We build and run our own paint booths for customers who coat small parts. I want a robot arm for them that hangs from the booth ceiling and sprays. It needs seven powered axes so the gun can get round behind a part, and it carries 2 kg, gun included. It has to reach at least 1.4 m from shoulder to gun and swing at least 100° to each side. Strokes run sideways and up and down at 1 m/s, on work 0.8 m or more from the swivel axis, and the gun should come back to within 2 mm. We'd make about 40 a year.

The inside of the booth is zone 1 for solvent vapour, so it must satisfy IEC 60079, and paint mist gets everywhere. Each booth has 200 V three-phase, with 2.7 kW for the motors, and dry air at 0.5 MPa, of which you can have 300 L/min including the gun. Control gear stands outside. Paint arrives from above in a 6 x 4 mm hose. The frame overhead has four pads, 50 mm square, with M16 bolts on 350 by 230 mm, and is open between them. Keep the whole thing under 100 kg, mounting included, because we hoist it with a small chain block.

We also repair these ourselves. On site our fitters have hand tools only, and they must get at the swivel drive from above, without standing in a wet booth. Price matters in a middling way: it should be solid, but it isn't a showpiece. The maker is a jobbing foundry and machine shop with two fitters. It can't pay for permanent dies, and it wants to try out the big joints on a bench before the arm goes together.

---

**1. What the arm has to hold**

The links are 700, 315 and 340 mm, and the gun sits 252 mm beyond the last bend. That reaches 1,607 mm from the shoulder. The worst case at rest is the arm stretched out level with 2 kg at the gun. I budget 35 kg beyond the shoulder, payload included, centred 0.77 m out: 35 × 9.81 × 0.77 = 264 N m. Beyond the elbow it is 16 kg at 0.43 m, or 67 N m. These masses are estimates.

At 1.6 m, 2 mm is an angle of 4.3 arc minutes, shared by all the joints. That rules out gears with noticeable backlash, so every axis gets a strain-wave gear.

**2. Keeping vapour away from seven motors**

Seven flameproof motors would each need a heavy case. Every extra kilogram at the wrist, 1.355 m out, costs 13 N m at the shoulder. Instead the whole arm is one purged volume, from the base to the wrist hood.

- Three tubes feed air to the far ends, and it returns through the links to a flow switch and a relief valve in the base.
- Power comes on only after 160 L/min for two minutes. That is 320 L, or about eight changes of air.
- Only the encoders' backup and the two purge switches stay live without the purge. Both circuits are intrinsically safe, and the backup comes from a certified battery unit.
- Paint stays outside, in a hose that passes a rotary union on the shoulder axis.

**3. Forks at shoulder and elbow**

A one-sided shoulder would put the swivel's whole 800 N m peak sideways into the gear's own bearing. In a fork, a second bearing on the far side shares it over about 138 mm, at 5.8 kN each. The far trunnion has a 78 mm bore, which is also the way for the cables.

The near cheek carries gear, motor and belt as one cassette, which the fitters can run on a bench.

**4. Where the motors go**

In line with its gear, the shoulder servo would stand 172 mm out from the cheek. A 1:1 belt lays it beside the gear, and cheek and cover then stand out only 58 mm at the dome. The elbow does the same, with its round motor in a sleeve across the upper arm. The swivel uses a belt to keep the middle of its hollow gear free for the harness.

The outer link leaves about 35 mm inside its walls, too little even for the 40 mm square 50 W servo. Axis 6 therefore uses a frameless motor on a hollow shaft, in line with its gear. Axes 4 and 5 do the same, so that the harness can pass through their middle.

| Axis | Motor | Ratio | Needed at rest, N m | Rated / peak, N m |
|---|---|---|---|---|
| A1 swivel | 750 W | 161 | none | 265 / 800 |
| A2 shoulder | 1 kW | 160 | 264 | 355 / 840 |
| A3 elbow | 400 W | 120 | 67 | 87 / 217 |
| A4, A5 | 200 W each | 101 | 27 | 44 / 105 |
| A6 wrist | 100 W | 51 | about 5.5 | 7 / 23 |
| A7 rod | 50 W | 50 | 0.6 | 3.5 / 8 |

As a check on A2, 3.18 N m from the motor × 160 × 0.7 efficiency gives 356 N m. For A1 I estimate 35 kg m² with the arm stretched, leaving out rotor and gear, so its rated torque gives at most 7.6 rad/s² and full speed in a quarter of a second at best. Every motor has a brake, because the arm hangs over the work.

**5. Links that are hollow, stiff and affordable at 40 a year**

Milled from solid, the upper arm's root alone would start as a 43 kg block. Dies are ruled out. Sand castings in A356 with 5 mm walls give closed, hollow links from cheap patterns.

The upper arm is split 360 mm from the shoulder, so that each half is a manageable casting. Four M10 tie bolts in rows 128 mm apart join them. A2's whole peak asks 840 / (2 × 0.128) = 3.3 kN of each. A1's peak bends the arm sideways, where the bolts are only 56 mm apart, and asks up to 800 / (2 × 0.056) = 7.1 kN.

At the ceiling, a 20 mm steel plate adapts the base to the frame. I take 1,700 N m of tipping: A2's peak of 840 N m, doubled because a jerked arm also pushes sideways on the shoulder, 517 mm below the plate. With the arm over a corner and 850 N of weight, the worst base bolt sees 1,700 / 0.325 + 850 / 4 = 5.4 kN.

**6. Ends of travel**

The controller stops first, and A1 to A6 then meet buffers 2 or 3° later. A1 works to ±120° and stops at ±123°. A7 has no stop, since nothing is led through it.

**7. A harness that twists and can be parted**

All motor cables run inside. From tie to tie they are free over at least 385 mm at A3, so 128° of travel twists them by 332° a metre. A4 and A5 also stay under 360° a metre. The harness parts at two plugs in the base, at a bracket under the far elbow cover and at another under the outer link's lid.

**8. How each family is made**

- **Base, links and covers:** sand cast in A356, then milled. Covers have 4 mm walls and flat rims for 1 mm FKM gaskets.
- **Cheeks, wrist plate and wrist end:** milled from 6061.
- **Turntable, trunnions, rings, band and motor housings:** turned from 6061. Turntable and trunnions are hard anodised, because seals run on them.
- **Rotor and input shafts:** turned from C45, with ground seats. The rotor shafts' seal tracks must be hardened too, which the model doesn't specify yet.
- **Ceiling plate, hatch, motor plate and brackets:** laser cut; the brackets are bent once.
- **Cable tubes and motor sleeve:** sawn from tube.
- **Bought:** motors, gears, brakes, encoders, bearings, seals, belts, connectors, purge fittings, battery unit, hose-break valve and gun.

**9. Order of assembly**

1. Build and test the three frameless modules.
2. Fit swivel gear, stop and turntable to the base, then the shoulder housing, motor, belt and connector plate.
3. Bolt the upper arm's halves together and bond in the sleeve.
4. Bolt the upper arm to the shoulder cassette, slide both into the shoulder and close the far side with the trunnion.
5. Do the same at the elbow with the forearm.
6. Add the wrist axes one by one, feeding the harness through.
7. Tension the belts, set the encoders of A1 to A6 with pins and close the covers.
8. Fit rod, gun and hoses from outside, then the ceiling plate with its hose-break valve and the hatch, and test for leaks.

For service, a hatch over a 244 mm opening gives access to the swivel motor and belt from above. The elbow motor leaves backward through its sleeve.

**10. Check against the brief**

| Target | Verdict |
|---|---|
| Seven powered axes | Met, A1 to A7 above. Whether the gun gets round behind a part isn't shown: try it in the model with customers' parts |
| 2 kg with gun | Met at rest on estimated masses, and still if the robot comes to 86 kg instead of 76: A2 then needs 264 × 86 / 76 = 299 N m of its rated 355, A3 76 of 87 and A6 6.2 of 7. Running temperature to be tested |
| Reach 1.4 m | Met, 1.6 m |
| Swing 100° each way | Met, 120° |
| 1 m/s at 0.8 m | Met: at 110°/s A1 gives 1.5 m/s there, and A2, whose axis is 150 mm nearer, 1.2 m/s |
| Return within 2 mm | To be tested |
| Under 100 kg | Met: the budget is 76 kg, though the finished robot may come nearer 86 kg; weigh the first one |
| 200 V, 2.7 kW | 200 V met. Power missed if all run at full load together: the motors' rated outputs alone add up to 2,700 W, and their losses come on top. The controller therefore caps the amplifiers' total draw at 2.7 kW, which costs some acceleration; to be tested |
| 300 L/min of air | To be tested; estimated at 195 for the purge and 50 for the gun |
| Zone 1 | To be tested and certified, also in paint mist, which the seals and a purge held above 0.8 mbar are meant to keep out. Control gear outside: met, the amplifiers are in the controller's cabinet |
| Frame pads, 6 x 4 hose | Met: the 400 x 300 mm plate spans all four pads and has 18 mm holes on 350 x 230 mm, and the hose-break valve has a cap nut for that hose |
| Swivel drive from above | Met for motor and belt; missed for the gear, which comes out from below. The arm hangs from that gear and must be let down first in any case: may this one repair wait for a dry booth? |
| Hand tools on site | Missed in places: new cable lengths for the wrist get their plug housings after threading, and the frameless drives need a press to take apart. Spare drives are therefore stocked as complete modules to swap whole, and spare cables with their contacts crimped on, so that the housings push on by hand |
| 40 a year without dies | Dies: met, all castings are poured in sand. Whether two fitters can build 40 a year must be worked out from the hours that the first robot takes |
| Big joints tried on a bench | Met: shoulder and elbow run as cassettes, the swivel in its base |
| Middling price | Not costed; castings, machining and bought parts must be priced before release |

These weak spots remain, and of them the swivel's bearing and the paint hose's valve are still open:

- The band and the third joint housing are reamed together, so they are replaced as a pair.
- The swivel has no second bearing, so its gear's own bearing takes all the tipping, about 1,250 N m in a jerk. The gear's maker has to confirm that. If he can't, the arm could fall, and a larger crossed roller bearing must carry the turntable. The swivel's stop fills the room round the gear, so the base must grow too, all within the 14 kg that remain between 86 and 100. The model below has neither this bearing nor the larger base; the maker's answer and the trial of the paint hose's valve hold up its release.
- After any loss of purge, the booth waits two minutes.
- The thick places in the base, upper arm root, forearm and third joint may hide small voids, so the first castings are X-rayed.
- The paint hose and the last stretch of gun air hang outside, where they can snag. A torn paint hose would squirt solvent into the booth, so a hose-break valve stands on the ceiling plate, where the hose comes in, set just above the gun's flow. Thick paint and thinner trip such a valve at different flows, so it must be tried with both.

design.py (build123d, millimetres) builds the pieces and their assembly, and ends with product, the parts list, where each made piece names the folder of its shop programs. Its other words: bodies: what moves as one, the first standing still; joins: how the copies of a body hold; joints: a tree, each at 0 in the pose drawn; stops: copies that meet at the end of a range; couples: gears, screws, belts and cables; cables: drawn only; order: each copy with the way it comes from, and how far; show: about six seconds of the product at work; stands: false if it is held, hung or bolted down; mounted: what a wall, door or bench holds; yearly: how many are made in a year; spec: the ratings, loads, sizes and flows of such a product; drives: what moves each axis; tools: tool points with their payload; unit: two parts of one bought reducer or screw; tolerances: datums, sizes and fits that matter, by piece. Part 1 of 5:

FILE: design.py
"""Hanging spray-painting arm: seven axes, strain-wave gears, one purged volume from the base to the wrist, and the paint outside it."""

import math
from collections import namedtuple
from functools import cache
from types import SimpleNamespace as Sizes

from build123d import *


# ---------------------------------------------------------------- axes and pose
SHOULDER_HEIGHT = 915
SWIVEL_OFFSET = 150  # A1 to A2
NECK_HEIGHT = 235  # A2 to the turntable
UPPER_ARM = 700
FOREARM = 315
OUTER_LINK = 340
SLOPE = 21  # of the shoulder's covers
ARM_DROP, FOREARM_DROP, ROLL, WRIST_BEND = 17.5, 50.5, 7, 87
ARM_ZERO = 45  # the middle of A2's travel lies so far below level
TRAVEL = {"A1": 120, "A2": 90, "A3": 128, "A4": 150, "A5": 120, "A6": 120, "A7": 180}  # to each side
OVERRUN = {"A1": 3, "A2": 3, "A3": 2, "A4": 3, "A5": 2, "A6": 3}  # from there to the buffer
STOP_AT = {axis: TRAVEL[axis] + more for axis, more in OVERRUN.items()}

# ---------------------------------------------------------------- shop standards
WALL = 5  # cast links
BLEND = 6  # where a link runs into its hub
SHELL = 4  # cast covers
DRAFT = math.tan(math.radians(1.2))
FIT, MILLED_FIT = 0.04, 0.12  # come off a pilot; the second where one of the two faces is milled round
PRESS = 0.02  # goes on a ground seat, or comes off a bored one
BOND = 0.06  # play of a bonded seat
LEAD = 0.5  # lead-in chamfer
EDGE_BREAK = 0.3  # comes off the cut edges that a hand meets
LIP_LEAD = 1.4  # length of a lead-in of 20 degrees, for a seal's lip
POINT = 0.18  # of a 140 degree drill, in diameters
GASKET, SQUEEZED = 1, 0.8
PITCH = {2.5: 0.45, 3: 0.5, 4: 0.7, 5: 0.8, 6: 1, 8: 1.25, 10: 1.5, 12: 1.75, 16: 2}
CLEAR = {2.5: 2.9, 3: 3.4, 4: 4.5, 5: 5.5, 6: 6.6, 8: 9, 10: 11, 16: 17.5}
HEAD = {2.5: 4.5, 3: 5.5, 4: 7, 5: 8.5, 6: 10, 8: 13, 10: 16, 16: 24}  # ISO 4762
SEAT = {3: 6.5, 4: 8, 5: 10, 6: 11, 8: 15, 10: 18, 16: 28}
SUNK = 8  # across the seat of a cone-point screw M8

# ---------------------------------------------------------------- shoulder and elbow
# z runs along the axis from the arm's middle plane toward the belt; x points at the motor.
# Purge air enters the belt's room by the nozzle and leaves by the vent. In the middle of its travel the link points along "middle";
# there a pin through the far cheek enters the hub at "zero" (radius, angle), to set the encoder and to lock the axis while its belt is off.
CHEEK, CHEEK_FLOOR = 14, 6
SHOULDER = Sizes(
    r=100, length=240, span=None, rim=14, screw=5, hub=90, hub_r=97, ring=92, cheek=130, far=-130,
    skirt=5, crown=25, flat_r=74, dome=18,
    cover_rim=14,
    flange_d=160, flange_t=16, flange_pcd=144, flange_m=8, flange_n=10, body_d=127, gear_length=66,  # cup gear, size 40
    out_d=90, out_pcd=68, out_m=10, out_seat=21, out_washer=2, spline_d=102, seal_d=145, far_boss=128, floor=12, plug_z=107,
    motor_at=175, motor_turn=ARM_ZERO - SLOPE, teeth=36, belt=20, cheek_dowel=8,
    nozzle=(186, 72), vent=(215, -48), middle=180 + ARM_ZERO - SLOPE, zero=(75, 0), zero_d=10,
    cheek_screws=[(105, 72), (160, 72), (212, 72), (212, -72), (172, -72), (118, 42)], cheek_dowels=[(132, 72), (192, -72)],
)
ELBOW = Sizes(
    r=75, length=181, span=106, rim=11, screw=4, hub=67, hub_r=73, ring=69, cheek=96, far=-96,
    skirt=7, crown=22, flat_r=52, dome=14,
    cover_rim=13,  # wider than the gasket, for a sound wall behind the screws' seats
    flange_d=107, flange_t=10, flange_pcd=96, flange_m=5, flange_n=10, body_d=86, gear_length=52,  # cup gear, size 25
    out_d=60, out_pcd=42, out_m=8, out_seat=15, out_washer=0, spline_d=64, seal_d=100, far_boss=138, floor=11, plug_z=76,
    motor_at=140, motor_turn=45, teeth=20, belt=12, cheek_dowel=6,
    nozzle=(131, 30), vent=(118, -27), middle=180, zero=(67, 210), zero_d=6,
    cheek_screws=[(111, 55), (138, 45), (138, -45), (111, -55)], cheek_dowels=[(125, 51), (125, -51)],
)
JOINTS = {"shoulder": SHOULDER, "elbow": ELBOW}
ELBOW_FLAT_END = 72  # second centre of the cover's flat top
PULLEY_WAY = (43, 9)  # milled free in the elbow's cover for the motor's pulley: diameter, height over the rim
RING_WEB, RING_PLUGS, RING_THREAD, PLUG_SUNK = 15, 12, 12, 1.5
VENT_D = 10
FORK_GAP, FORK_WALL = 3, 10  # hub to far cheek; its wall under the trunnion

# ---------------------------------------------------------------- locating pins
# Each pair is a round dowel and a diamond pin: diameter, length, and how deep both are pressed in.
PINS = {"base": (10, 28, 16), "shoulder": (SHOULDER.cheek_dowel, 16, 10), "elbow": (ELBOW.cheek_dowel, 16, 10), "seam": (8, 16, 8), "gun": (3, 10, 5)}
PIN_PRESS = 0.03  # goes on a diamond pin's shank, which stands in aluminium and must not turn

# ---------------------------------------------------------------- shoulder housing (x level, y up, from A2)
TURRET_BACK, TURRET_TOP, TURRET_WALL = 278, 225, 6
COLUMN_R, COLUMN_FOOT = 114, 60
TURRET_THROAT = 103  # A2 to the wall that the upper arm swings past
THROAT_R = 10  # into the far cheek
SHOULDER_PAD, SHOULDER_PAD_AT, PAD_WALL = (36, 60, 12), 90, 12  # A2's buffers on that wall, their lever, and the wall behind them

# ---------------------------------------------------------------- upper arm (x from A2 toward A3)
SEAM = 360
CREASE_R = 6
# x, half depth, half width at the creases, bulge of the near and of the far side
ROOT_ROWS = [(0, 88, 68, 87, 87), (120, 85, 62, 83, 83), (240, 82, 55, 77, 77), (SEAM, 80, 50, 72, 72)]
FORK_ROWS = [(SEAM, 80, 50, 72, 72), (445, 79, 65, 85, 92), (530, 78, 87, 100, 106), (615, 77, 105, 112, 113), (700, 76, 108, 114, 114), (785, 76, 108, 114, 114)]
FORK_END_R = 77
FORK_ROOT, FORK_ROOT_R = 485, 20  # where the gap between the prongs ends
PRONG, PRONG_END = 20, 597  # the near prong's thickness and end
ROOT_PANEL, ROOT_PANEL_AT = (160, 76, 1), 265  # sunk in the underside
ELBOW_PAD, ELBOW_LUG, ELBOW_STOP_Z = (40, 20, 16), (112, 45), -47  # A3's buffers; end and half width of the forearm's lug; the top of both

# ---------------------------------------------------------------- forearm, band, third joint
FOREARM_R, FOREARM_END = 65, 195
BAND_END, BAND_CHAMFER = 218, 3
NECK, NECK_BLEND = (50, 40), 4  # half axes; radius into the barrel
BARREL_R, BARREL_ENDS = 60, (-16, 4)
BARREL_FOOT, BARREL_TOP = -43, 41
CAP_SKIRT, CAP_HEIGHT, CAP_FLAT_R = 4, 17, 41

# ---------------------------------------------------------------- outer link (x from A5 toward A6)
LINK_R = (60, 54)
LINK_FACE, LINK_BACK, LINK_EDGE, LINK_RIM = -45, -68, 10, 11
BOSS_R, BOSS_FACE = 44, -31
LID_SKIRT, LID_HEIGHT, LID_BEVEL = 4, 21, 22
LID_RIM = 12.5  # wider than the gasket, for a sound wall behind the screws' seats
HUMP_HEIGHT = 55  # over the A6 motor
AIR_PORT = (130, 24)  # in the lid

# ---------------------------------------------------------------- wrist (x along the rod, from A6)
HOOD_R, HOOD_TAIL, HOOD_EDGE = 42, -112, 5
WRIST_BACK, WRIST_FLOOR, WRIST_TOP = -30, -20, 31
WRIST_FRONT, END_WALL = 60, 8
ROD_HEIGHT = 5
END_BOSS, WRIST_BEARING = (44, 41, 15), (30, 42, 7)  # carries the gearhead; 6806
ROD_SEAL, END_NOSE = (32, 44, 4), (50, 5)  # the seal lies before the bearing, in a nose of this diameter and height
COLLAR_D, COLLAR_LENGTH = 42, 10
ROD_D, ROD_TIP_D, ROD_STEP, ROD_END = 15, 12, 155, 208
GUN_AT, GUN_ANGLE = (252, 18), 133

CLAMP_X, CLAMP_Y, CLAMP_HALF, CLAMP_FOOT, CLAMP_TIP = (192, ROD_END), (-17, 9), 12, 6.5, 250
CLAMP_PINCH, CLAMP_SLIT = (200, -11.5), 1.5
CLAMP_BORE, CLAMP_PIN_D = 10, 3
GUN_SCREWS, GUN_DOWELS = [(228, 2), (239, 2)], [(221, 2), (246, 2)]
GUN_HALF = 14

# ---------------------------------------------------------------- base (z up from the shoulder housing's top)
BASE_FOOT, BASE_FLOOR, BASE_FLANGE, BASE_TOP = 2, (69, 85), 264, 282
BASE_R, BASE_ROOM_R, SKIRT_ROOM_R = (128, 134), (124.5, 128.5), (121.5, 124.5)
BASE_MOUTH_R = 124  # leaves the O-ring a land
HOIST, HOIST_BOSS = (80, 266), 32  # four M12 for swivel eyes; with the upper arm plumb and the forearm folded, the weight hangs between them
BASE_SQUARE, BASE_BOLTS, BASE_DOWELS = 280, 115, [(-128, 80), (-128, -80)]
BASE_RING = (262, 3)  # O-ring under the ceiling plate
CEILING, CEILING_BOLTS = (400, 300, 20), (175, 115)
PAINT_PORT = (-175, -60)  # in the ceiling plate
HATCH_D, HATCH_OPENING, HATCH_T, HATCH_PCD = 276, 244, 4, 260  # the A1 drive is serviced from above the booth
TABLE_D, TABLE_T, TABLE_PILOT, TABLE_PCD, TABLE_SEAL = 226, 18, 150, 200, 246
TABLE_ANGLES = (48, 80, 112, 157)  # of its screws, to each side: the driver passes the stop and the lug
SWIVEL_ZERO = (0, TABLE_PCD / 2)  # a pin of 8 through the floor enters the turntable
SWIVEL_LUG, LUG_X, LUG_SCREWS = (17, 34), (-87, -113), [(-100, 16), (-100, -16)]  # half angle, height
SWIVEL_BUFFER, BUFFER_AT = (30, 30), (101, 37)  # diameter, length; radius, height
STOP_Z, STOP_NOSE, STOP_SCREWS = (21, 68), (119, 20), [(103, 16), (103, -16)]
SWIVEL_OUTPUT = 15
SWIVEL_MOTOR, SWIVEL_TEETH, SWIVEL_BELT, SWIVEL_PULLEY, SWIVEL_PLATE = -75, 40, 15, 93, (119, 125)
SPACERS = [(-55, 75), (-88, 66), (-88, -66), (-55, -75)]
PANEL, PANEL_WINDOW, PANEL_HEIGHT, PAD = (176, 164, 8), (144, 132), 178, 16
PANEL_SCREWS = [(x, y) for x in (-80, 80) for y in (-74, 0, 74)] + [(x, y) for x in (-32, 32) for y in (-74, 74)]
# Flanged feed-through receptacles. The harness's plug screws onto the shell's inner end; its spout points down, turned toward the middle.
RECEPTACLES = {
    "power": Sizes(at=(-36, 30), shell=58, flange=66, holes=52, hood=64, length=52, spout=30, reach=35, turn=-62),  # insert 36-7: 7 contacts of size 12, 40 of size 16
    "encoder": Sizes(at=(36, 30), shell=45, flange=54, holes=42, hood=51, length=46, spout=20, reach=30, turn=-118),  # insert 28-21: 37 contacts of size 16
}
SHELL_PITCH, SHELL_TAIL, SHELL_NOSE, SHELL_FLANGE = 1.5, 12, 26, 4
PANEL_PORTS = {"air": (-58, -34), "wrist": (-58, -53), "elbow": (58, -53), "shoulder": (58, -34)}  # one for the gun, three for the purge
SENSOR_PLUG, PRESSURE_PORT, EXHAUST, EXHAUST_THREAD, EXHAUST_WAY = (-58, -14), (-34, -42), (-3, -42), 24, 16
FLOW_SWITCH, EXHAUST_VALVE = (34, 36), (30, 24)  # diameter, length
BATTERY, BATTERY_PORT = (28, 70, 16), (32, -42)  # diameter, length, thread
EARTH_STUD, EARTH_SCREW = (4, -12), (102, 0)  # the last is in the floor
BOARD, BOARD_AT, BOARD_POSTS, BOARD_LIFT = (92, 40, 1.6), (0, -42), (42, 16), 10
BOARD_PLUGS, BOARD_BATTERY, BATTERY_PADS = [(-20, 14), (22, 14)], (36, 0), 4.2  # brakes, encoders; the pads for the battery unit's leads, and their pitch

# ---------------------------------------------------------------- drives
BELT_PITCH, BELT_BACK, PULLEY_RIMS = 5, 1.7, 4  # HTD 5M; a pulley is so much wider than its belt
SLOT = 3  # belt adjustment; the motor is drawn along it with a spring balance
INPUT_BEARING, FAR_BEARING = (20, 37, 9), (90, 115, 13)  # 6904, 6818
FAR_SEAL, FAR_SEAL_SEAT = (96, 120, 7), 8  # it lies outside the far bearing, in a seat so deep
INPUT_D, INPUT_BOSS, INPUT_HUB, WAVE_SEAT = 14, 50, 20, (-36, -18)
TRUNNION_D, TRUNNION_T, TRUNNION_PILOT, TRUNNION_BORE, TRUNNION_PCD = 123, 6, 100, 78, 112
FAR_FACE, FAR_SKIN, FAR_BACK = -ELBOW.hub - FORK_GAP, 6, 7  # the far prong's face and wall toward the gap, and its outer wall
DUCT = (52, 24)  # the harness's way through the far prong, with room for its plugs: width, height
DUCT_ROOF = ELBOW.far + FAR_BACK + DUCT[1]
SLEEVE_D, SLEEVE_WALL, SLEEVE_Z, SLEEVE_WAY = 65, 1.5, (DUCT_ROOF + FAR_SKIN, 84), 60  # the A3 motor leaves by that way
SEAM_FLANGE, SEAM_HOLE, SEAM_BOLTS, SEAM_DOWELS = 10, 84, [(y, z) for y in (-64, 64) for z in (-28, 28)], [(-55, 0), (55, 0)]
TIE_BOLT_SEAT, TIE_BOLT_WASHER = (22, 2), (20, 2, 10.5)
GUIDE_AT, GUIDE_TURN = 86, -25  # on the elbow cover
# Cable ties on stand-offs: the loop's width and height, and its middle over the seat.
TIES = {"base": (28, 17.5, 64), "shoulder": (29.5, 11, 22.5), "elbow": (22, 10, 18.5), "forearm": (22, 10, 35), "barrel": (16, 13.5, 31), "link": (15, 10, 17)}
BASE_TIE, SHOULDER_TIE, ELBOW_TIE, BARREL_TIE, LINK_TIES, TIE_STUD = (66, 0), (70, 52), 631, (-51, -13.5), (184, 263), 6
FOREARM_TIE, LOOP_R = (32, -45), 55  # radius and angle of the tie that parts A3's slack loop from A4's; both lie round the elbow's hub at this radius
# Two-row latching connectors, of 3 mm pitch (600 V 5 A) for the motors and of 2 mm for the encoders. The sizes are the socket's; the plug enters so far and stands so far out.
CONNECTORS = {
    "motor": Sizes(poles=6, pitch=3, length=17, width=13, height=10, entry=6, out=8),
    "power": Sizes(poles=12, pitch=3, length=17, width=22, height=10, entry=6, out=8, level=13),
    "signal": Sizes(poles=14, pitch=2, length=15, width=18, height=7, entry=5, out=6, level=24),
}
EAR, EAR_GAP, EAR_BARB = 0.8, 0.7, 0.5  # a socket snaps into its bracket with an ear on each side
# A bracket holds a power and a signal socket for every two motors, and a union for each air tube. Its web stands at x, and its foot on z.
JUNCTIONS = {
    "elbow": Sizes(x=593, z=FAR_FACE - FORK_WALL - 1.5, sides=(-41, 41), sockets=(-14, 14), unions={"wrist": -34, "air": 34}, screws=[(14, -16), (14, 16)]),
    "link": Sizes(x=230, z=-56.5, sides=(-27, 16), sockets=(0,), unions={"wrist": -20}, screws=[(14, -9), (14, 9)]),
}
BRACKET_T, BRACKET_FOOT, BRACKET_HEIGHT, BRACKET_CORNER = 1.5, 20, 30, 4
LINE_UNION, UNION_NUT, UNION_LEVEL = (8, 26), 4, 19  # thread, length; its nut's height; its height on the bracket
# Stops of A4 to A6: a pin of 8 meets a buffer at each end of an arc groove; on A6 it wears a sleeve and meets a lug.
STOP_R, STOP_PIN_D, STOP_GROOVE, STOP_PLUG, STOP_SLEEVE = {"A4": 55, "A5": 52.5, "A6": 52}, 8, 10, 9, (12, 8)
ZERO_PINS, ZERO_D = {"A4": (55, 0), "A5": (54.5, 155), "A6": (48, 27)}, 5  # radius, angle; A7 is set by the flat of the gun's clamp
# Flange servos, ordered with short shafts and, but for the smallest, tapped flanges: the flange's face is z = 0, the shaft points to +z.
SERVOS = {
    "swivel": Sizes(side=80, pilot=70, pcd=90, m=6, body=80, stator=88, brake=34, encoder=26, shaft=19, shoulder=12, reach=26.5),
    "shoulder": Sizes(side=80, pilot=70, pcd=90, m=6, body=80, stator=112, brake=34, encoder=26, shaft=19, shoulder=6, reach=25.5),
    "elbow": Sizes(side=55, pilot=32, pcd=46, m=4, body=55, stator=94, brake=30, encoder=24, shaft=14, shoulder=6, reach=17.5),  # round, held by its face
    "rod": Sizes(side=40, pilot=30, pcd=46, m=4, body=38, stator=52, brake=28, encoder=22, shaft=8, shoulder=3, reach=18),
}
# Hollow strain-wave gears: the output's face is z = 0, the motor lies toward +z.
GEARS = {
    "swivel": Sizes(out_d=140, out_pcd=122, flange_d=170, flange_pcd=158, m=6, n=12, flange=30, length=57, spline_d=102, shaft=59, bore=46, tube=(42, 1.5)),  # size 40
    "large": Sizes(out_d=70, out_pcd=61, flange_d=90, flange_pcd=82, m=4, n=8, flange=20, length=30, spline_d=51, shaft=24, hub=25, bore=21, tube=(20, 1), wave=(7, 18)),  # size 20
    "small": Sizes(out_d=50, out_pcd=43, flange_d=70, flange_pcd=63, m=3, n=6, flange=16, length=24, spline_d=36, shaft=16, hub=17, bore=13, tube=(12, 1), wave=(7, 15)),  # size 14
}
WINDING_GAP, END_TURNS, NOSE_SEAL = 2, 3, 4  # from the windings to any metal; their overhang; the width of the seal in the output


def frameless(gear, front_bearing, bearing, seal, windings, stator_d, stator, housing_d, flange, brake, m):
    """The stack behind a hollow gear: seal, front bearing, motor, rear bearing with its wave washer, brake, encoder, end cap."""
    front = windings - WINDING_GAP - front_bearing[2]
    foot = windings + stator + WINDING_GAP
    shield = foot + bearing[2] + 0.5
    back, pcd = shield + brake, (stator_d + housing_d) / 2
    return Sizes(front_bearing=front_bearing, bearing=bearing, seal=seal, stator_d=stator_d, housing_d=housing_d, m=m, pcd=pcd, crown=pcd - HEAD[m] - 0.5, way=stator_d / 2 - 5, ledge=gear.length + flange, front=front,
                 sealed=front - 1, stator=(windings, windings + stator), foot=foot, sprung=foot - 0.5, end=foot + 2.5, shield=shield, brake=back, ring=back + 1, brim=back + 2, board=back + 6.5, cap=back + 11, top=back + 12)


MODULES = {
    "large": frameless(GEARS["large"], (30, 42, 7), (25, 37, 7), seal=5, windings=39, stator_d=60, stator=22, housing_d=72, flange=5, brake=12, m=3),  # 6806, 6805
    "small": frameless(GEARS["small"], (20, 27, 4), (17, 26, 5), seal=4, windings=31, stator_d=46, stator=16, housing_d=56, flange=4, brake=10, m=2.5),  # 6704, 6803
}
ROLL_OUTPUT, BEND_OUTPUT, WRIST_OUTPUT = FOREARM_END - 1, -54, -27
BAND_WEB, BAND_SOCKET, BAND_SCREWS, BAND_DRAW, BAND_DOWEL_PCD, NECK_BORE = 8, 96, 16, 0.5, 86, 70
NECK_MOUTH = (74, 6)  # cored round the heads of A4's output screws: diameter, depth
LINK_FLOOR, CAP_RIM, CAP_PLUG = -62, 12, (-22, -14)
HEAD_SIDE, HEAD_LENGTH, HEAD_PILOT, HEAD_OUTPUT, HEAD_PCD = 40, 34, 36, (28, 11), 21  # size 11 gearhead
ROD_SPIGOT, ROD_PIN, ROD_PIN_D, ROD_PRESS = (12, 20), 5, 4, 0.03
HOOD_SCREWS = [(-75, 35), (-75, -35), (-137, 24), (-137, -24)]
END_SCREWS, END_HOOD_SCREWS = [(-32, -25), (-12, -25), (12, -25), (32, -25)], [(-33, 22), (33, 22)]
CHANNEL = (12, 3, 30)  # width, depth, length


def upright(origin, angle):
    """A link's frame: x at that angle above level, z toward the belt side."""
    return Location(Plane(origin, (math.cos(math.radians(angle)), 0, math.sin(math.radians(angle))), (0, -1, 0)))


BASE_AT = Pos(0, 0, SHOULDER_HEIGHT + NECK_HEIGHT)
TURRET_AT = upright((-SWIVEL_OFFSET, 0, SHOULDER_HEIGHT), 0)
SHOULDER_AT = TURRET_AT * Rot(0, 0, SLOPE)
ARM_AT = TURRET_AT * Rot(0, 0, 180 + ARM_DROP)
ELBOW_IN_ARM = Pos(UPPER_ARM, 0, 0) * Rot(0, 0, 180)
ELBOW_AT = ARM_AT * ELBOW_IN_ARM
FOREARM_AT = upright(ELBOW_AT.position, -FOREARM_DROP)
LINK_AT = FOREARM_AT * Pos(FOREARM, 0, 0) * Rot(-ROLL, 0, 0)
WRIST_AT = LINK_AT * Pos(OUTER_LINK, 0, 0) * Rot(0, 0, -WRIST_BEND)
OVER = Rot(180, 0, 0)
ALONG_X = Location(Plane.YZ)
PANEL_IN_BASE = Pos(BASE_SQUARE / 2, 0, PANEL_HEIGHT) * ALONG_X
PANEL_AT = BASE_AT * PANEL_IN_BASE * Pos(0, 0, SQUEEZED)
ROLL_IN_FOREARM = Pos(ROLL_OUTPUT, 0, 0) * ALONG_X * OVER * Rot(0, 0, 180)
BAND_IN_BARREL = Pos(ROLL_OUTPUT - FOREARM, 0, 0) * ALONG_X
WRIST_IN_LINK = Pos(OUTER_LINK, 0, WRIST_OUTPUT) * OVER
END_AT = WRIST_AT * Pos(WRIST_FRONT - END_WALL, 0, 0) * ALONG_X
HEAD_AT = END_AT * Pos(0, ROD_HEIGHT, -END_BOSS[2])
END_FACE = END_WALL + END_NOSE[1]
COLLAR_AT = END_AT * Pos(0, ROD_HEIGHT, END_FACE + 1)
CLAMP_AT = WRIST_AT * Pos(0, 0, ROD_HEIGHT)
GUN_IN_CLAMP = Pos(*GUN_AT, CLAMP_HALF + GUN_HALF) * Rot(0, 0, GUN_ANGLE)
GUN_PLACE = CLAMP_AT * GUN_IN_CLAMP
UP = (Align.CENTER, Align.CENTER, Align.MIN)
DOWN = (Align.CENTER, Align.CENTER, Align.MAX)
CUT = Mode.SUBTRACT
PLUS_X, MINUS_X, PLUS_Y, MINUS_Y, PLUS_Z, MINUS_Z = (1, 0, 0), (-1, 0, 0), (0, 1, 0), (0, -1, 0), (0, 0, 1), (0, 0, -1)


# ================================================================ sketches and features that many pieces share
def level(z):
    return Plane.XY.offset(z)


def polar(r, angle):
    return r * math.cos(math.radians(angle)), r * math.sin(math.radians(angle))


def bolt_circle(pcd, count, start=0):
    return [polar(pcd / 2, start + 360 * k / count) for k in range(count)]


def oblong(x0, x1, r0, r1=None, z=0):
    """Two round ends on the x axis, joined by straight sides."""
    r1 = r1 or r0
    side = math.degrees(math.acos((r0 - r1) / (x1 - x0)))
    (ax, ay), (bx, by) = polar(r0, side), polar(r1, side)
    with BuildSketch(level(z)) as sketch:
        with BuildLine():
            ThreePointArc((x0 + ax, ay), (x0 - r0, 0), (x0 + ax, -ay))
            Line((x0 + ax, -ay), (x1 + bx, -by))
            ThreePointArc((x1 + bx, -by), (x1 + r1, 0), (x1 + bx, by))
            Line((x1 + bx, by), (x0 + ax, ay))
        make_face()
    return sketch.sketch


def tongue(x0, x1, r, corner=0, z=0):
    """A round end about x0 and a square end at x1."""
    with BuildSketch(level(z)) as sketch:
        with BuildLine():
            ThreePointArc((x0, r), (x0 - r, 0), (x0, -r))
            Polyline((x0, -r), (x1, -r), (x1, r), (x0, r))
        make_face()
        if corner:
            fillet(sketch.vertices().group_by(Axis.X)[-1], corner)
    return sketch.sketch


def drum(d, z0, z1, mode=Mode.ADD, at=Location()):
    with Locations(at * Pos(0, 0, min(z0, z1))):
        Cylinder(d / 2, abs(z1 - z0), align=UP, mode=mode)


def block(xs, ys, zs, mode=Mode.ADD, at=Location()):
    with Locations(at * Pos(sum(xs) / 2, sum(ys) / 2, sum(zs) / 2)):
        Box(*(abs(b - a) for a, b in (xs, ys, zs)), mode=mode)


def section(profile):
    """Half of a turned piece, from corners (diameter, z) or (diameter, z, chamfer)."""
    with BuildSketch(Plane.XZ) as sketch:
        with BuildLine():
            Polyline([(d / 2, z) for d, z in broken(profile)], close=True)
        make_face()
    return sketch.sketch


def broken(profile):
    """The profile's corners, with each chamfer as two."""
    corners = []
    for k, (d, z, *size) in enumerate(profile):
        for other in (profile[k - 1], profile[(k + 1) % len(profile)]) if size else ():
            share = size[0] / math.hypot((other[0] - d) / 2, other[1] - z)
            corners.append((d + (other[0] - d) * share, z + (other[1] - z) * share))
        corners += [] if size else [(d, z)]
    return corners


# A place is the mouth of a hole, with z pointing out of the piece.
# Kinds: "drill", "ream", "pin" (reamed, blind), "seat" (flat floor), "tap" (blind), "thread" (tapped through), "sunk" (a cone).
Holes = namedtuple("Holes", "kind d depth places pitch", defaults=[None])
Bore = namedtuple("Bore", "place steps")  # steps: (diameter, depth, is a fit), the widest first


def above(z, points, frame=Location()):
    return [frame * Pos(x, y, z) for x, y in points]


def below(z, points, frame=Location()):
    return [frame * Pos(x, y, z) * OVER for x, y in points]


def around(r, z, count, start=0, frame=Location()):
    return [frame * Rot(0, 0, start + 360 * k / count) * Pos(r, 0, z) * ALONG_X for k in range(count)]


def sink(holes):
    for row in holes:
        with Locations(*row.places):
            Cylinder(row.d / 2, row.depth, align=DOWN, mode=CUT)
            if row.kind in ("tap", "pin", "sunk"):
                pitch = row.pitch or PITCH.get(row.d)
                core, deep = (row.d - pitch, row.depth + 2 * pitch) if row.kind == "tap" else (row.d - 0.2 * (row.kind == "pin"), row.depth + 1)
                Cylinder(core / 2, deep, align=DOWN, mode=CUT)
                with Locations((0, 0, -deep)):
                    Cone(0, core / 2, POINT * core, align=DOWN, mode=CUT)
            if row.kind == "sunk":
                Cone(row.d / 2, SUNK / 2, (SUNK - row.d) / 2, align=DOWN, mode=CUT)


def bore(bores):
    for place, steps in bores:
        mouth = 0
        for d, depth, fit in steps:
            drum(d, -depth, 0, CUT, place)
            if fit:
                with Locations(place * Pos(0, 0, -mouth)):
                    Cone(d / 2, d / 2 + LEAD, LEAD, align=DOWN, mode=CUT)
            mouth = depth


def turned(profile, holes=()):
    with BuildPart() as piece:
        revolve(section(profile), Axis.Z)
        sink(holes)
    return piece.part


def tie_holes(places):
    return [Holes("seat", 10, 1, places), Holes("tap", 4, TIE_STUD + 1, [place * Pos(0, 0, -1) for place in places])]


def bracket_place(name):
    return Pos(JUNCTIONS[name].x, 0, JUNCTIONS[name].z) * OVER


def bracket_threads(name):
    return [Holes("tap", 4, 8, above(0, JUNCTIONS[name].screws, bracket_place(name)))]


def groove_half(axis):
    """From the middle of a stop's groove to the buffer at its end."""
    return STOP_AT[axis] + 2 * math.degrees(math.asin((STOP_PIN_D + STOP_GROOVE) / 4 / STOP_R[axis]))


def groove_outline(axis, frame):
    """Its middle lies on the frame's x axis."""
    with BuildSketch(Plane(frame)) as sketch:
        with BuildLine():
            path = CenterArc((0, 0), STOP_R[axis], -groove_half(axis), 2 * groove_half(axis))
        SlotArc(path, STOP_GROOVE)
    return sketch.sketch


def cheek_outline(joint, inset=0, z=0):
    if joint.span:
        return oblong(0, joint.span, joint.r - inset, z=z)
    return tongue(0, joint.length - inset, joint.r - inset, corner=7, z=z)


# ================================================================ skins: the outer bodies of the castings
@cache
def cover_skin(joint_name, inset=0):
    """A bevelled lid with a dome over the axis; with an inset, the room under it."""
    joint = JOINTS[joint_name]
    edge, top = (joint.cover_rim if inset else 0), joint.crown - inset
    run = joint.length - ELBOW_FLAT_END - joint.flat_r if joint.span else joint.r - joint.flat_r  # of the flattest bevel
    knee = joint.skirt + (edge * (joint.crown - joint.skirt) / run - inset * math.hypot(1, (joint.crown - joint.skirt) / run) if inset else 0)
    flat = joint.flat_r - inset / 3
    with BuildPart() as skin:
        if joint.span:
            crown = oblong(0, ELBOW_FLAT_END, flat, z=top)
        else:
            crown = tongue(0, joint.length - max(edge, 4) - 1, flat, corner=7, z=top)
        loft([cheek_outline(joint, edge), cheek_outline(joint, edge + 0.3, knee), crown], ruled=True)
        ball = ((flat - bool(inset)) ** 2 + joint.dome ** 2) / (2 * joint.dome)
        with Locations((0, 0, top + joint.dome - ball)):
            dome = Sphere(ball, rotation=(0, 90, 0), mode=Mode.PRIVATE)
        add(dome.split(level(top)))
    return skin.part


def turret_profile(inset, z):
    r, back, top = SHOULDER.r - inset, TURRET_BACK - inset, TURRET_TOP - inset
    slope = math.tan(math.radians(SLOPE))
    upper, lower = polar(r, 90 + SLOPE), polar(r, SLOPE - 90)
    with BuildSketch(level(z)) as sketch:
        with BuildLine():
            ThreePointArc(upper, polar(r, 180 + SLOPE), lower)
            Polyline(lower, (back, lower[1] + (back - lower[0]) * slope), (back, top), (SWIVEL_OFFSET + inset, top),
                     (SWIVEL_OFFSET + inset, upper[1] + (SWIVEL_OFFSET + inset - upper[0]) * slope), upper)
        make_face()
        fillet(sketch.vertices().filter_by_position(Axis.X, back - 1, back + 1), 12 - inset)
    return sketch.sketch


COLUMN_AT = Pos(SWIVEL_OFFSET, 0, 0) * Rot(-90, 0, 0)  # z up along A1, in the shoulder housing
THROAT = Rot(0, 0, ARM_ZERO)  # x square to the wall that the upper arm swings past


@cache
def turret_skin(inset=0, stock=0):
    half = SHOULDER.cheek + stock
    with BuildPart() as skin:
        loft([turret_profile(inset - (SHOULDER.cheek - abs(z)) * DRAFT, z) for z in (-half, 0, half)], ruled=True)
        drum(2 * (COLUMN_R - inset), COLUMN_FOOT, NECK_HEIGHT, at=COLUMN_AT)
        with BuildSketch(Plane(THROAT * Pos(TURRET_THROAT + 32, SHOULDER_PAD_AT - 15))):  # a horn for the upper buffer
            RectangleRounded(84 - 2 * min(inset, 0), SHOULDER_PAD[0] + 36 - 2 * inset, 4)
        extrude(amount=SHOULDER_PAD[1] / 2 + 5 - inset, both=True, taper=1.5)
    return skin.part


def arm_section(row, inset=0):
    """Flat above and below, with two bulging sides."""
    x, deep, crease, near, far = row[0], *(size - inset for size in row[1:])
    with BuildSketch(Plane.YZ.offset(x)) as sketch:
        with BuildLine():
            ThreePointArc((deep, crease), (0, near), (-deep, crease))
            Line((-deep, crease), (-deep, -crease))
            ThreePointArc((-deep, -crease), (0, -far), (deep, -crease))
            Line((deep, -crease), (deep, crease))
        make_face()
        fillet(sketch.vertices(), CREASE_R - inset / 2)
    return sketch.sketch


def junction(builder):
    """Where the last feature met the body."""
    return builder.edges(Select.NEW)


@cache
def root_skin(inset=0):
    with BuildPart() as skin:
        loft([arm_section(row, inset) for row in ROOT_ROWS])
        drum(2 * (SHOULDER.hub_r - inset), -2 * SHOULDER.hub, 2 * SHOULDER.hub)
        if not inset:
            fillet(junction(skin), BLEND)
        block((-200, 400), (-200, 200), (inset - SHOULDER.hub, SHOULDER.hub - inset), Mode.INTERSECT)
        if not inset:
            (x0, deep0, *_), (x1, deep1, *_) = ROOT_ROWS[2:]
            slope = (deep1 - deep0) / (x1 - x0)
            with BuildSketch(Plane((ROOT_PANEL_AT, deep0 + slope * (ROOT_PANEL_AT - x0) - ROOT_PANEL[2], 0), (1, slope, 0), (-slope, 1, 0))):
                RectangleRounded(*ROOT_PANEL[:2], 6)
            extrude(amount=3, taper=-30, mode=CUT)
    return skin.part


@cache
def fork_skin(inset=0):
    with BuildPart() as skin:
        loft([arm_section(row, inset) for row in FORK_ROWS])
        with BuildSketch():
            with Locations((UPPER_ARM, 0)):
                Circle(FORK_END_R)
                Rectangle(UPPER_ARM, 200, align=(Align.MAX, Align.CENTER))
        extrude(amount=150, both=True, mode=Mode.INTERSECT)
    return skin.part


@cache
def forearm_skin(inset=0):
    with BuildPart() as skin:
        drum(2 * (ELBOW.hub_r - inset), -2 * ELBOW.hub, 2 * ELBOW.hub)
        drum(2 * (FOREARM_R - inset), 0, FOREARM_END, at=ALONG_X)
        if not inset:
            fillet(junction(skin), BLEND)
        block((-200, 400), (-200, 200), (inset - ELBOW.hub, ELBOW.hub - inset), Mode.INTERSECT)
        if not inset:
            with BuildSketch(Plane.XZ):  # the lug that meets A3's buffers
                with Locations((ELBOW_LUG[0], 0.5 - ELBOW.hub)):
                    RectangleRounded(65, 27, 3, align=(Align.MAX, Align.MIN))
            extrude(amount=ELBOW_LUG[1], both=True, taper=1.5)
    return skin.part


def barrel_outline(inset=0, z=0):
    return oblong(*BARREL_ENDS, BARREL_R - inset, z=z)


@cache
def barrel_skin():
    with BuildPart() as skin:
        extrude(barrel_outline(), 2 * BARREL_TOP, both=True)
        with BuildSketch(Plane.YZ.offset(BAND_END - FOREARM)):
            Ellipse(*NECK)
        extrude(amount=FOREARM - BAND_END + BARREL_ENDS[0])
        fillet(junction(skin), NECK_BLEND)
        block((-200, 200), (-200, 200), (BARREL_FOOT, BARREL_TOP), Mode.INTERSECT)
    return skin.part


@cache
def cap_skin():
    with BuildPart() as skin:
        loft([barrel_outline(), barrel_outline(0.3, CAP_SKIRT), barrel_outline(BARREL_R - CAP_FLAT_R, CAP_HEIGHT)], ruled=True)
    return skin.part


def link_outline(inset=0, z=0):
    return oblong(0, OUTER_LINK, LINK_R[0] - inset, LINK_R[1] - inset, z)


def wrist_lug(more, z):
    """A sector of the link's tip; the sleeve under the wrist meets its two flanks."""
    r = STOP_R["A6"] + 1 + more
    half = 180 - STOP_AT["A6"] - math.degrees(math.asin((STOP_SLEEVE[0] / 2 - 2 * more) / STOP_R["A6"]))
    with BuildSketch(level(z).shift_origin((OUTER_LINK, 0, z))) as sketch:
        with BuildLine():
            rim = CenterArc((0, 0), r, -half, 2 * half)
            Polyline(rim @ 1, (0, 0), rim @ 0)
        make_face()
    return sketch.sketch


@cache
def link_skin():
    with BuildPart() as skin:
        loft([link_outline(0, LINK_BACK), link_outline(0.6, LINK_FACE)], ruled=True)
        fillet(skin.edges().group_by(Axis.Z)[-1], LINK_EDGE)
        with Locations((OUTER_LINK, 0, LINK_FACE - WALL)):
            Cone(BOSS_R + 6.5, BOSS_R - 3, BOSS_FACE - LINK_FACE + WALL, align=UP)
        loft([wrist_lug(0.45, LINK_FACE - LINK_EDGE), wrist_lug(0, BOSS_FACE - 1)], ruled=True)
    return skin.part


@cache
def lid_skin(inset=0):
    edge = LID_RIM if inset else 0
    with BuildPart() as skin:
        loft([link_outline(edge), link_outline(edge + 0.3, LID_SKIRT + inset / 2), link_outline(LID_BEVEL + inset / 2, LID_HEIGHT - inset)], ruled=True)
        loft([oblong(OUTER_LINK - 130 + 2 * inset, OUTER_LINK, 37 - inset, 45 - inset, 5 - inset - bool(inset)),
              oblong(OUTER_LINK - 40, OUTER_LINK, 28 - inset, 32 - inset, HUMP_HEIGHT - inset)], ruled=True)
    return skin.part


def hood_outline(inset=0, z=0, front=WRIST_FRONT - END_WALL):
    return tongue(HOOD_TAIL, front, HOOD_R - inset, z=z)


@cache
def hood_skin(inset=0, front=WRIST_FRONT - END_WALL):
    with BuildPart() as skin:
        loft([hood_outline(inset, WRIST_FLOOR, front), hood_outline(inset + (WRIST_TOP - WRIST_FLOOR) * DRAFT, WRIST_TOP - inset, front)], ruled=True)
        fillet(skin.edges().group_by(Axis.Z)[-1].sort_by(Axis.X)[:-1], HOOD_EDGE - inset / 2)
    return skin.part


# ================================================================ base
BASE_CORNERS = [(x * BASE_BOLTS, y * BASE_BOLTS) for x in (-1, 1) for y in (-1, 1)]
TABLE_SCREWS = [polar(TABLE_PCD / 2, side * angle) for angle in TABLE_ANGLES for side in (-1, 1)]
TABLE_DOWEL = [(TABLE_PCD / 2, 0)]
SWIVEL_SEAT = SWIVEL_OUTPUT + GEARS["swivel"].length


def output_circle(size):
    gear = GEARS[size]
    return bolt_circle(gear.out_pcd, gear.n, 180 / gear.n)


def flange_circle(size):
    gear = GEARS[size]
    return bolt_circle(gear.flange_pcd, gear.n, 180 / gear.n)


HATCH_SCREWS = bolt_circle(HATCH_PCD, 8, 22.5)
HATCH_HOLES = [Holes("drill", CLEAR[5], HATCH_T, above(HATCH_T, HATCH_SCREWS))]
CEILING_HOLES = [
    Holes("tap", 5, 10, above(CEILING[2], HATCH_SCREWS)),
    Holes("thread", 16, CEILING[2], above(CEILING[2], BASE_CORNERS)),
    Holes("ream", 10, CEILING[2], above(CEILING[2], BASE_DOWELS)),
    Holes("thread", 10, CEILING[2], above(CEILING[2], [PAINT_PORT]), 1),
    Holes("drill", 18, CEILING[2], above(CEILING[2], [(x * CEILING_BOLTS[0], y * CEILING_BOLTS[1]) for x in (-1, 1) for y in (-1, 1)])),
]


def ceiling_outline():
    with BuildSketch() as sketch:
        RectangleRounded(*CEILING[:2], 20)
        Circle(HATCH_OPENING / 2, mode=CUT)
    return sketch.sketch


def disc(d):
    with BuildSketch() as sketch:
        Circle(d / 2)
    return sketch.sketch


def make_hatch():
    with BuildPart() as hatch:
        extrude(disc(HATCH_D), HATCH_T)
        sink(HATCH_HOLES)
    return hatch.part


def make_ceiling_plate():
    with BuildPart() as plate:
        extrude(ceiling_outline(), CEILING[2])
        sink(CEILING_HOLES)
    return plate.part


# A1's buffers stand on the stop under the floor, with z toward the lug.
BUFFERS = [Rot(0, 0, side * (180 - SWIVEL_LUG[0] - STOP_AT["A1"])) * Pos(BUFFER_AT[0], -side * SWIVEL_BUFFER[1], BUFFER_AT[1]) * Rot(-90 * side, 0, 0) for side in (1, -1)]
STOP_IN_BASE = Pos(0, 0, STOP_Z[1]) * OVER
STOP_HEIGHT, STOP_GRIP, LUG_GRIP = STOP_Z[1] - STOP_Z[0], 34, 20


def stop_outline(z=0):
    corners = [tuple((BUFFERS[0] * Pos(x, 0)).position)[:2] for x in (-13, 13)] + [STOP_NOSE]
    with BuildSketch(level(z)) as sketch:
        Polygon(*[(x, -y) for x, y in corners], *reversed(corners), align=None)
    return sketch.sketch


def lug_outline():
    corners = [(x, x * math.tan(math.radians(SWIVEL_LUG[0]))) for x in LUG_X]
    with BuildSketch() as sketch:
        Polygon(*[(x, -y) for x, y in corners], *reversed(corners), align=None)
    return sketch.sketch


STOP_HOLES = [
    Holes("drill", CLEAR[10], STOP_HEIGHT, above(STOP_HEIGHT, STOP_SCREWS)),
    Holes("seat", SEAT[10], STOP_HEIGHT - STOP_GRIP, above(STOP_HEIGHT, STOP_SCREWS)),
    Holes("tap", 8, 12, [STOP_IN_BASE.inverse() * place for place in BUFFERS]),
]
LUG_HOLES = [Holes("drill", CLEAR[10], SWIVEL_LUG[1], above(SWIVEL_LUG[1], LUG_SCREWS)), Holes("seat", SEAT[10], SWIVEL_LUG[1] - LUG_GRIP, above(SWIVEL_LUG[1], LUG_SCREWS))]


def make_swivel_stop():
    with BuildPart() as stop:
        extrude(stop_outline(), STOP_HEIGHT, dir=(0, 0, 1))
        sink(STOP_HOLES)
    return stop.part


def make_swivel_lug():
    with BuildPart() as lug:
        extrude(lug_outline(), SWIVEL_LUG[1], dir=(0, 0, 1))
        sink(LUG_HOLES)
    return lug.part


BASE_HOLES = [
    Holes("drill", CLEAR[16], BASE_TOP - BASE_FLANGE, above(BASE_TOP, BASE_CORNERS)),
    Holes("seat", SEAT[16], 1, below(BASE_FLANGE, BASE_CORNERS)),
    Holes("ream", 10, BASE_TOP - BASE_FLANGE, above(BASE_TOP, BASE_DOWELS)),
    Holes("seat", 18, 1, above(BASE_FLOOR[1], [*SPACERS, BASE_TIE, EARTH_SCREW])),
    Holes("thread", 5, BASE_FLOOR[1] - STOP_Z[1], below(STOP_Z[1], [EARTH_SCREW])),
    Holes("thread", 10, BASE_FLOOR[1] - STOP_Z[1], below(STOP_Z[1], STOP_SCREWS)),
    Holes("ream", 8, BASE_FLOOR[1] - BASE_FLOOR[0], below(BASE_FLOOR[0], [SWIVEL_ZERO])),
    Holes("thread", 4, BASE_FLOOR[1] - SWIVEL_SEAT, below(SWIVEL_SEAT, [BASE_TIE])),
    Holes("thread", 8, BASE_FLOOR[1] - BASE_FLOOR[0], below(BASE_FLOOR[0], SPACERS)),
    Holes("drill", 16, BASE_FLOOR[1] - BASE_FLOOR[0], below(BASE_FLOOR[0], TABLE_SCREWS)),  # the driver's way to the turntable's screws
    Holes("thread", 6, BASE_FLOOR[1] - SWIVEL_SEAT, below(SWIVEL_SEAT, flange_circle("swivel"))),
    Holes("tap", 5, 11, above(0, PANEL_SCREWS, PANEL_IN_BASE)),
    Holes("tap", 12, 22, [Pos(x * HOIST[0], y * BASE_SQUARE / 2, HOIST[1]) * Rot(-90 * y, 0, 0) for x in (-1, 1) for y in (-1, 1)]),
]
BASE_BORES = [
    Bore(Pos(0, 0, BASE_FOOT) * OVER, [(TABLE_SEAL, 9, True)]),
    Bore(Pos(0, 0, BASE_FLOOR[0]) * OVER, [(GEARS["swivel"].flange_d + MILLED_FIT, SWIVEL_SEAT - BASE_FLOOR[0], True)]),
]
BASE_GROOVE = (BASE_RING[0] + BASE_RING[1], 4, 2.4)  # middle diameter, width, depth


@cache
def base_room(stock=0):
    """Round, with a bay behind the pad and the window through it."""
    with BuildPart() as room:
        revolve(section([
            (0, BASE_FLOOR[1]), (2 * BASE_ROOM_R[0], BASE_FLOOR[1], 2), (2 * BASE_ROOM_R[1], BASE_FLANGE), (2 * BASE_MOUTH_R, BASE_FLANGE + 8),
            (2 * BASE_MOUTH_R, BASE_TOP + stock), (0, BASE_TOP + stock)]), Axis.Z)
        for size, reach in (((PANEL[0] - 8, PANEL[1] - 4), -PAD), (PANEL_WINDOW, 12 * stock)):
            with BuildSketch(Plane(PANEL_IN_BASE).offset(reach)):
                RectangleRounded(*size, 11)
            extrude(amount=-50 - reach)
    return room.part


@cache
def skirt_room(stock=0):
    """Round the gear, with a lip for the seal, a pad for the stop and a hole through the floor."""
    lip, wide = (2 * r for r in SKIRT_ROOM_R)
    with BuildPart() as room:
        revolve(section([
            (0, BASE_FOOT - stock), (lip, BASE_FOOT - stock), (lip, BASE_FOOT + 11), (wide - 2, BASE_FOOT + 15), (wide, BASE_FLOOR[0], 2), (111, BASE_FLOOR[0]),
            (110, BASE_FLOOR[1]), (0, BASE_FLOOR[1])]), Axis.Z)
        extrude(stop_outline(STOP_Z[1] - stock), 5, dir=(0, 0, 1), mode=CUT)
    return room.part


@cache
def base_casting(stock=0):
    """A cup with a floor and a skirt, a square flange, and a pad for the connector plate."""
    with BuildPart() as base:
        revolve(section([
            (2 * BASE_R[0], BASE_FOOT - stock), (2 * BASE_R[1], BASE_FLANGE), (2 * BASE_R[1], BASE_TOP + stock), (0, BASE_TOP + stock), (0, BASE_FOOT - stock)]), Axis.Z)
        for z, less in ((BASE_FLANGE, 0.4), (BASE_TOP + stock, 0)):
            with BuildSketch(level(z)):
                RectangleRounded(BASE_SQUARE - 2 * less, BASE_SQUARE - 2 * less, 20)
        loft()
        for x in (-HOIST[0], HOIST[0]):
            for z, less in ((HOIST[1] - HOIST_BOSS / 2, 0.8), (BASE_FLANGE, 0.4)):
                with BuildSketch(level(z)):
                    with Locations((x, 0)):
                        RectangleRounded(HOIST_BOSS + 2 - 2 * less, BASE_SQUARE - 2 * less, 4)
            loft()
        foot = PANEL_HEIGHT - PANEL[1] / 2 - 4
        for z in (foot, BASE_TOP + stock):
            lean = (z - foot) * DRAFT
            with BuildSketch(level(z)):
                Rectangle(BASE_SQUARE / 2 + (1.5 + lean if stock else 0), PANEL[0] + 4 + 2 * lean, align=(Align.MIN, Align.CENTER))
        loft()
        add([skirt_room(stock), base_room(stock)], mode=CUT)
    return base.part


def make_base_housing():
    with BuildPart() as base:
        add(base_casting())
        with BuildSketch(level(BASE_TOP)):
            Circle((BASE_GROOVE[0] + BASE_GROOVE[1]) / 2)
            Circle((BASE_GROOVE[0] - BASE_GROOVE[1]) / 2, mode=CUT)
        extrude(amount=-BASE_GROOVE[2], mode=CUT)
        bore(BASE_BORES)
        sink(BASE_HOLES)
    return base.part


TABLE_PROFILE = [
    (39, -4, 1), (TABLE_PILOT - MILLED_FIT, -4, LEAD), (TABLE_PILOT - MILLED_FIT, 0), (TABLE_D, 0, LEAD), (TABLE_D, TABLE_T, 1.5),
    (GEARS["swivel"].out_d, TABLE_T, LEAD), (GEARS["swivel"].out_d, SWIVEL_OUTPUT), (42.1, SWIVEL_OUTPUT, LEAD), (42.1, 3), (39, 3)]

TABLE_HOLES = [
    Holes("drill", CLEAR[8], TABLE_T, above(TABLE_T, TABLE_SCREWS)),
    Holes("seat", SEAT[8], 9, above(TABLE_T, TABLE_SCREWS)),
    Holes("ream", 8, TABLE_T, above(TABLE_T, [*TABLE_DOWEL, SWIVEL_ZERO])),
    Holes("drill", CLEAR[6], SWIVEL_OUTPUT + 4, below(-4, output_circle("swivel"))),
    Holes("seat", SEAT[6], 7, below(-4, output_circle("swivel"))),
    Holes("thread", 10, TABLE_T, above(TABLE_T, LUG_SCREWS)),
]


def make_turntable():
    return turned(TABLE_PROFILE, TABLE_HOLES)


def tube(d, length, bore_d):
    with BuildPart() as piece:
        Cylinder(d / 2, length, align=UP)
        Cylinder(bore_d / 2, length, align=UP, mode=CUT)
    return piece.part


TUBE_SEATS = {"swivel": SWIVEL_OUTPUT - 3, "large": 5, "small": 4}  # so far each cable tube is bonded into its output
TUBE_LENGTHS = {"swivel": 116, "large": MODULES["large"].top + TUBE_SEATS["large"], "small": MODULES["small"].top + TUBE_SEATS["small"]}


def make_cable_tube(size):
    d, wall = GEARS[size].tube
    return tube(d, TUBE_LENGTHS[size], d - 2 * wall)


SPACER_PROFILE = [(9, 0), (16, 0, LEAD), (16, SWIVEL_PLATE[0] - BASE_FLOOR[1] + 1, LEAD), (9, SWIVEL_PLATE[0] - BASE_FLOOR[1] + 1)]


def make_spacer():
    return turned(SPACER_PROFILE)


def servo_circle(name, turn=0):
    return bolt_circle(SERVOS[name].pcd, 4, 45 + turn)


def motor_plate_outline():
    with BuildSketch() as sketch:
        Polygon((-33, 88), (-33, -88), (-70, -88), (-97, -73), (-117, -30), (-117, 30), (-97, 73), (-70, 88), align=None)
        fillet(sketch.vertices(), 6)
        with Locations((SWIVEL_MOTOR, 0)):
            Circle(SERVOS["swivel"].pilot / 2 + 0.15, mode=CUT)
            with Locations(servo_circle("swivel")):
                Circle(CLEAR[6] / 2, mode=CUT)
        with Locations(SPACERS):
            SlotCenterToCenter(SLOT, CLEAR[8], mode=CUT)
    return sketch.sketch


def make_motor_plate():
    with BuildPart() as plate:
        extrude(motor_plate_outline(), SWIVEL_PLATE[1] - SWIVEL_PLATE[0], dir=(0, 0, 1))
    return plate.part


def flange_screws(shell):
    return [(x * shell.holes / 2, y * shell.holes / 2) for x in (-1, 1) for y in (-1, 1)]


RECEPTACLE_SCREWS = [(shell.at[0] + x, shell.at[1] + y) for shell in RECEPTACLES.values() for x, y in flange_screws(shell)]
BOARD_SCREWS = [(x * BOARD_POSTS[0], y * BOARD_POSTS[1]) for x in (-1, 1) for y in (-1, 1)]
PANEL_HOLES = [
    Holes("drill", CLEAR[5], PANEL[2], above(PANEL[2], PANEL_SCREWS)),
    Holes("thread", 4, PANEL[2], above(PANEL[2], RECEPTACLE_SCREWS)),
    Holes("thread", BATTERY[2], PANEL[2], above(PANEL[2], [BATTERY_PORT]), 1.5),
    Holes("thread", EXHAUST_THREAD, PANEL[2], above(PANEL[2], [EXHAUST]), 1.5),
    Holes("thread", 12, PANEL[2], above(PANEL[2], [SENSOR_PLUG]), 1),
    Holes("thread", 6, PANEL[2], above(PANEL[2], [EARTH_STUD])),
    Holes("thread", 10, PANEL[2], above(PANEL[2], [*PANEL_PORTS.values(), PRESSURE_PORT]), 1),
    Holes("tap", 3, 5.5, below(0, BOARD_SCREWS, Pos(*BOARD_AT))),
]


def panel_outline():
    with BuildSketch() as sketch:
        RectangleRounded(*PANEL[:2], 8)
    return sketch.sketch


def panel_blank():
    with BuildSketch() as sketch:
        add(panel_outline())
        for shell in RECEPTACLES.values():
            with Locations(shell.at):
                Circle(shell.shell / 2 + 0.25, mode=CUT)
    return sketch.sketch


def make_connector_plate():
    with BuildPart() as plate:
        extrude(panel_blank(), PANEL[2])
        sink(PANEL_HOLES)
    return plate.part


def make_backup_board():
    with BuildPart() as board:
        with BuildSketch():
            Rectangle(*BOARD[:2])
            with Locations(BOARD_SCREWS):
                Circle(1.6, mode=CUT)
        extrude(amount=BOARD[2])
    return board.part


# ================================================================ shoulder and elbow: cheek, ring, input shaft, trunnion, covers
def rim_screws(joint):
    """The cover's screws, half a rim in from its edge."""
    r = joint.r - math.ceil(joint.rim / 2)
    if not joint.span:
        return [polar(r, angle) for angle in range(90, 271, 45)] + [(x, y) for x in (120, 226) for y in (-r, r)]
    quarter, step = math.pi * r / 2, (math.pi * r + joint.span) / 8
    along = [k * step for k in range(9)]
    half = [polar(r, 180 - math.degrees(s / r)) if s < quarter else (s - quarter, r) if s < quarter + joint.span
            else (joint.span + r * math.sin((s - quarter - joint.span) / r), r * math.cos((s - quarter - joint.span) / r)) for s in along]
    return half + [(x, -y) for x, y in half[1:-1]]


def gear_circle(joint):
    return bolt_circle(joint.flange_pcd, joint.flange_n)


def hub_circle(joint):
    return bolt_circle(joint.out_pcd, 8, 22.5)


def motor_screws(name):
    joint = JOINTS[name]
    return [(joint.motor_at + x, y) for x, y in servo_circle(name, joint.motor_turn)]


def output_level(joint):
    return joint.cheek - RING_WEB - joint.gear_length


def trunnion_level(joint):
    return -joint.hub - FORK_GAP - FORK_WALL


TRUNNION_SCREWS = bolt_circle(TRUNNION_PCD, 6, 30)


def cheek_holes(name):
    joint = JOINTS[name]
    return [
        Holes("thread", joint.screw, CHEEK, above(CHEEK, rim_screws(joint))),
        Holes("thread", 6, CHEEK_FLOOR, above(CHEEK_FLOOR, [joint.nozzle])),
        Holes("drill", VENT_D, CHEEK_FLOOR, above(CHEEK_FLOOR, [joint.vent])),
        Holes("drill", CLEAR[joint.flange_m], CHEEK_FLOOR, above(CHEEK_FLOOR, gear_circle(joint))),
        Holes("drill", CLEAR[8], CHEEK_FLOOR, above(CHEEK_FLOOR, joint.cheek_screws)),
        Holes("ream", joint.cheek_dowel, CHEEK_FLOOR, above(CHEEK_FLOOR, joint.cheek_dowels)),
    ]


CHEEK_BORES = [Bore(Pos(0, 0, CHEEK_FLOOR), [(INPUT_BOSS, CHEEK_FLOOR, True)])]


def cheek_slots(name):
    """The motor slides in these to tension the belt."""
    with BuildSketch() as sketch:
        with Locations((JOINTS[name].motor_at, 0)):
            SlotCenterToCenter(SLOT, SERVOS[name].pilot + 0.1)
        with Locations(motor_screws(name)):
            SlotCenterToCenter(SLOT, CLEAR[SERVOS[name].m])
    return sketch.sketch


def make_cheek(name):
    with BuildPart() as cheek:
        extrude(cheek_outline(JOINTS[name]), CHEEK, dir=(0, 0, 1))
        extrude(cheek_outline(JOINTS[name], JOINTS[name].rim, CHEEK_FLOOR), CHEEK, dir=(0, 0, 1), mode=CUT)
        extrude(cheek_slots(name), CHEEK, dir=(0, 0, 1), mode=CUT)
        bore(CHEEK_BORES)
        sink(cheek_holes(name))
    return cheek.part


def ring_profile(joint):
    foot, outer, width = joint.ring - joint.cheek, INPUT_BEARING[1], INPUT_BEARING[2]
    return [
        (outer, -RING_WEB, LEAD), (joint.flange_d, -RING_WEB), (joint.flange_d, foot, LEAD), (2 * joint.r - 1, foot, 1), (2 * joint.r - 1, 0, 1),
        (INPUT_BOSS - FIT, 0), (INPUT_BOSS - FIT, CHEEK_FLOOR, LEAD), (outer, CHEEK_FLOOR, LEAD), (outer, CHEEK_FLOOR - width),
        (outer - 4, CHEEK_FLOOR - width), (outer - 4, width - RING_WEB), (outer, width - RING_WEB)]


def ring_plugs(joint, sunk):
    """Blind threads for hose brackets and slings; the screws in them keep the paint out, and stay clear of the gear."""
    return around(joint.r - 0.5 - sunk, joint.plug_z - joint.cheek, RING_PLUGS, 15 * (not joint.span))


def ring_holes(joint):
    return [
        Holes("drill", CLEAR[joint.flange_m], RING_WEB, above(0, gear_circle(joint))),
        Holes("tap", 8, RING_THREAD, ring_plugs(joint, 0)),
    ]


def make_ring(name):
    return turned(ring_profile(JOINTS[name]), ring_holes(JOINTS[name]))


INPUT_END = CHEEK_FLOOR + INPUT_HUB - 0.5
HUB_SEAT, JOURNAL = INPUT_D - 0.01, INPUT_BEARING[0] + 0.01  # ground, g6 and k5
INPUT_PROFILE = [
    (0, WAVE_SEAT[0]), (HUB_SEAT, WAVE_SEAT[0], LEAD), (HUB_SEAT, WAVE_SEAT[1]), (24, WAVE_SEAT[1]), (24, -RING_WEB), (JOURNAL, -RING_WEB),
    (JOURNAL, CHEEK_FLOOR - 0.5, LEAD), (HUB_SEAT, CHEEK_FLOOR - 0.5), (HUB_SEAT, INPUT_END, LEAD), (0, INPUT_END)]
INPUT_HOLES = [Holes("tap", 5, 11, above(INPUT_END, [(0, 0)])), Holes("tap", 5, 11, below(WAVE_SEAT[0], [(0, 0)]))]
KEY = (5, 5, 16)  # DIN 6885, for a shaft of 14; at A2's peak it presses its steel hubs with 49 MPa
INPUT_KEYS = [WAVE_SEAT[0] + 9.5, CHEEK_FLOOR + 9]  # their middles


def make_input_shaft():
    with BuildPart() as shaft:
        revolve(section(INPUT_PROFILE), Axis.Z)
        with BuildSketch(Plane.YZ.offset(INPUT_D / 2 - 3)):
            with Locations([(0, z) for z in INPUT_KEYS]):
                SlotOverall(KEY[2], KEY[0], rotation=90)
        extrude(amount=KEY[1], mode=CUT)
        sink(INPUT_HOLES)
    return shaft.part


# Between the inner rings, so that the pulley's screw doesn't load the balls.
RACE_SPACER = (24, RING_WEB + CHEEK_FLOOR - 2 * INPUT_BEARING[2], INPUT_BEARING[0] + 0.2)  # diameter, length, bore
RACE_SPACER_PROFILE = [(RACE_SPACER[2], 0), (RACE_SPACER[0], 0), (RACE_SPACER[0], RACE_SPACER[1]), (RACE_SPACER[2], RACE_SPACER[1])]


def make_race_spacer():
    return turned(RACE_SPACER_PROFILE)


FLOAT = 1  # the gear's bearing places the link along the axis; the far bearing's inner ring slides on the trunnion
TRUNNION_TRACK = FORK_WALL + FORK_GAP + FAR_SEAL_SEAT - FLOAT  # where the seal's track ends
TRUNNION_END = TRUNNION_TRACK + FLOAT + FAR_BEARING[2]
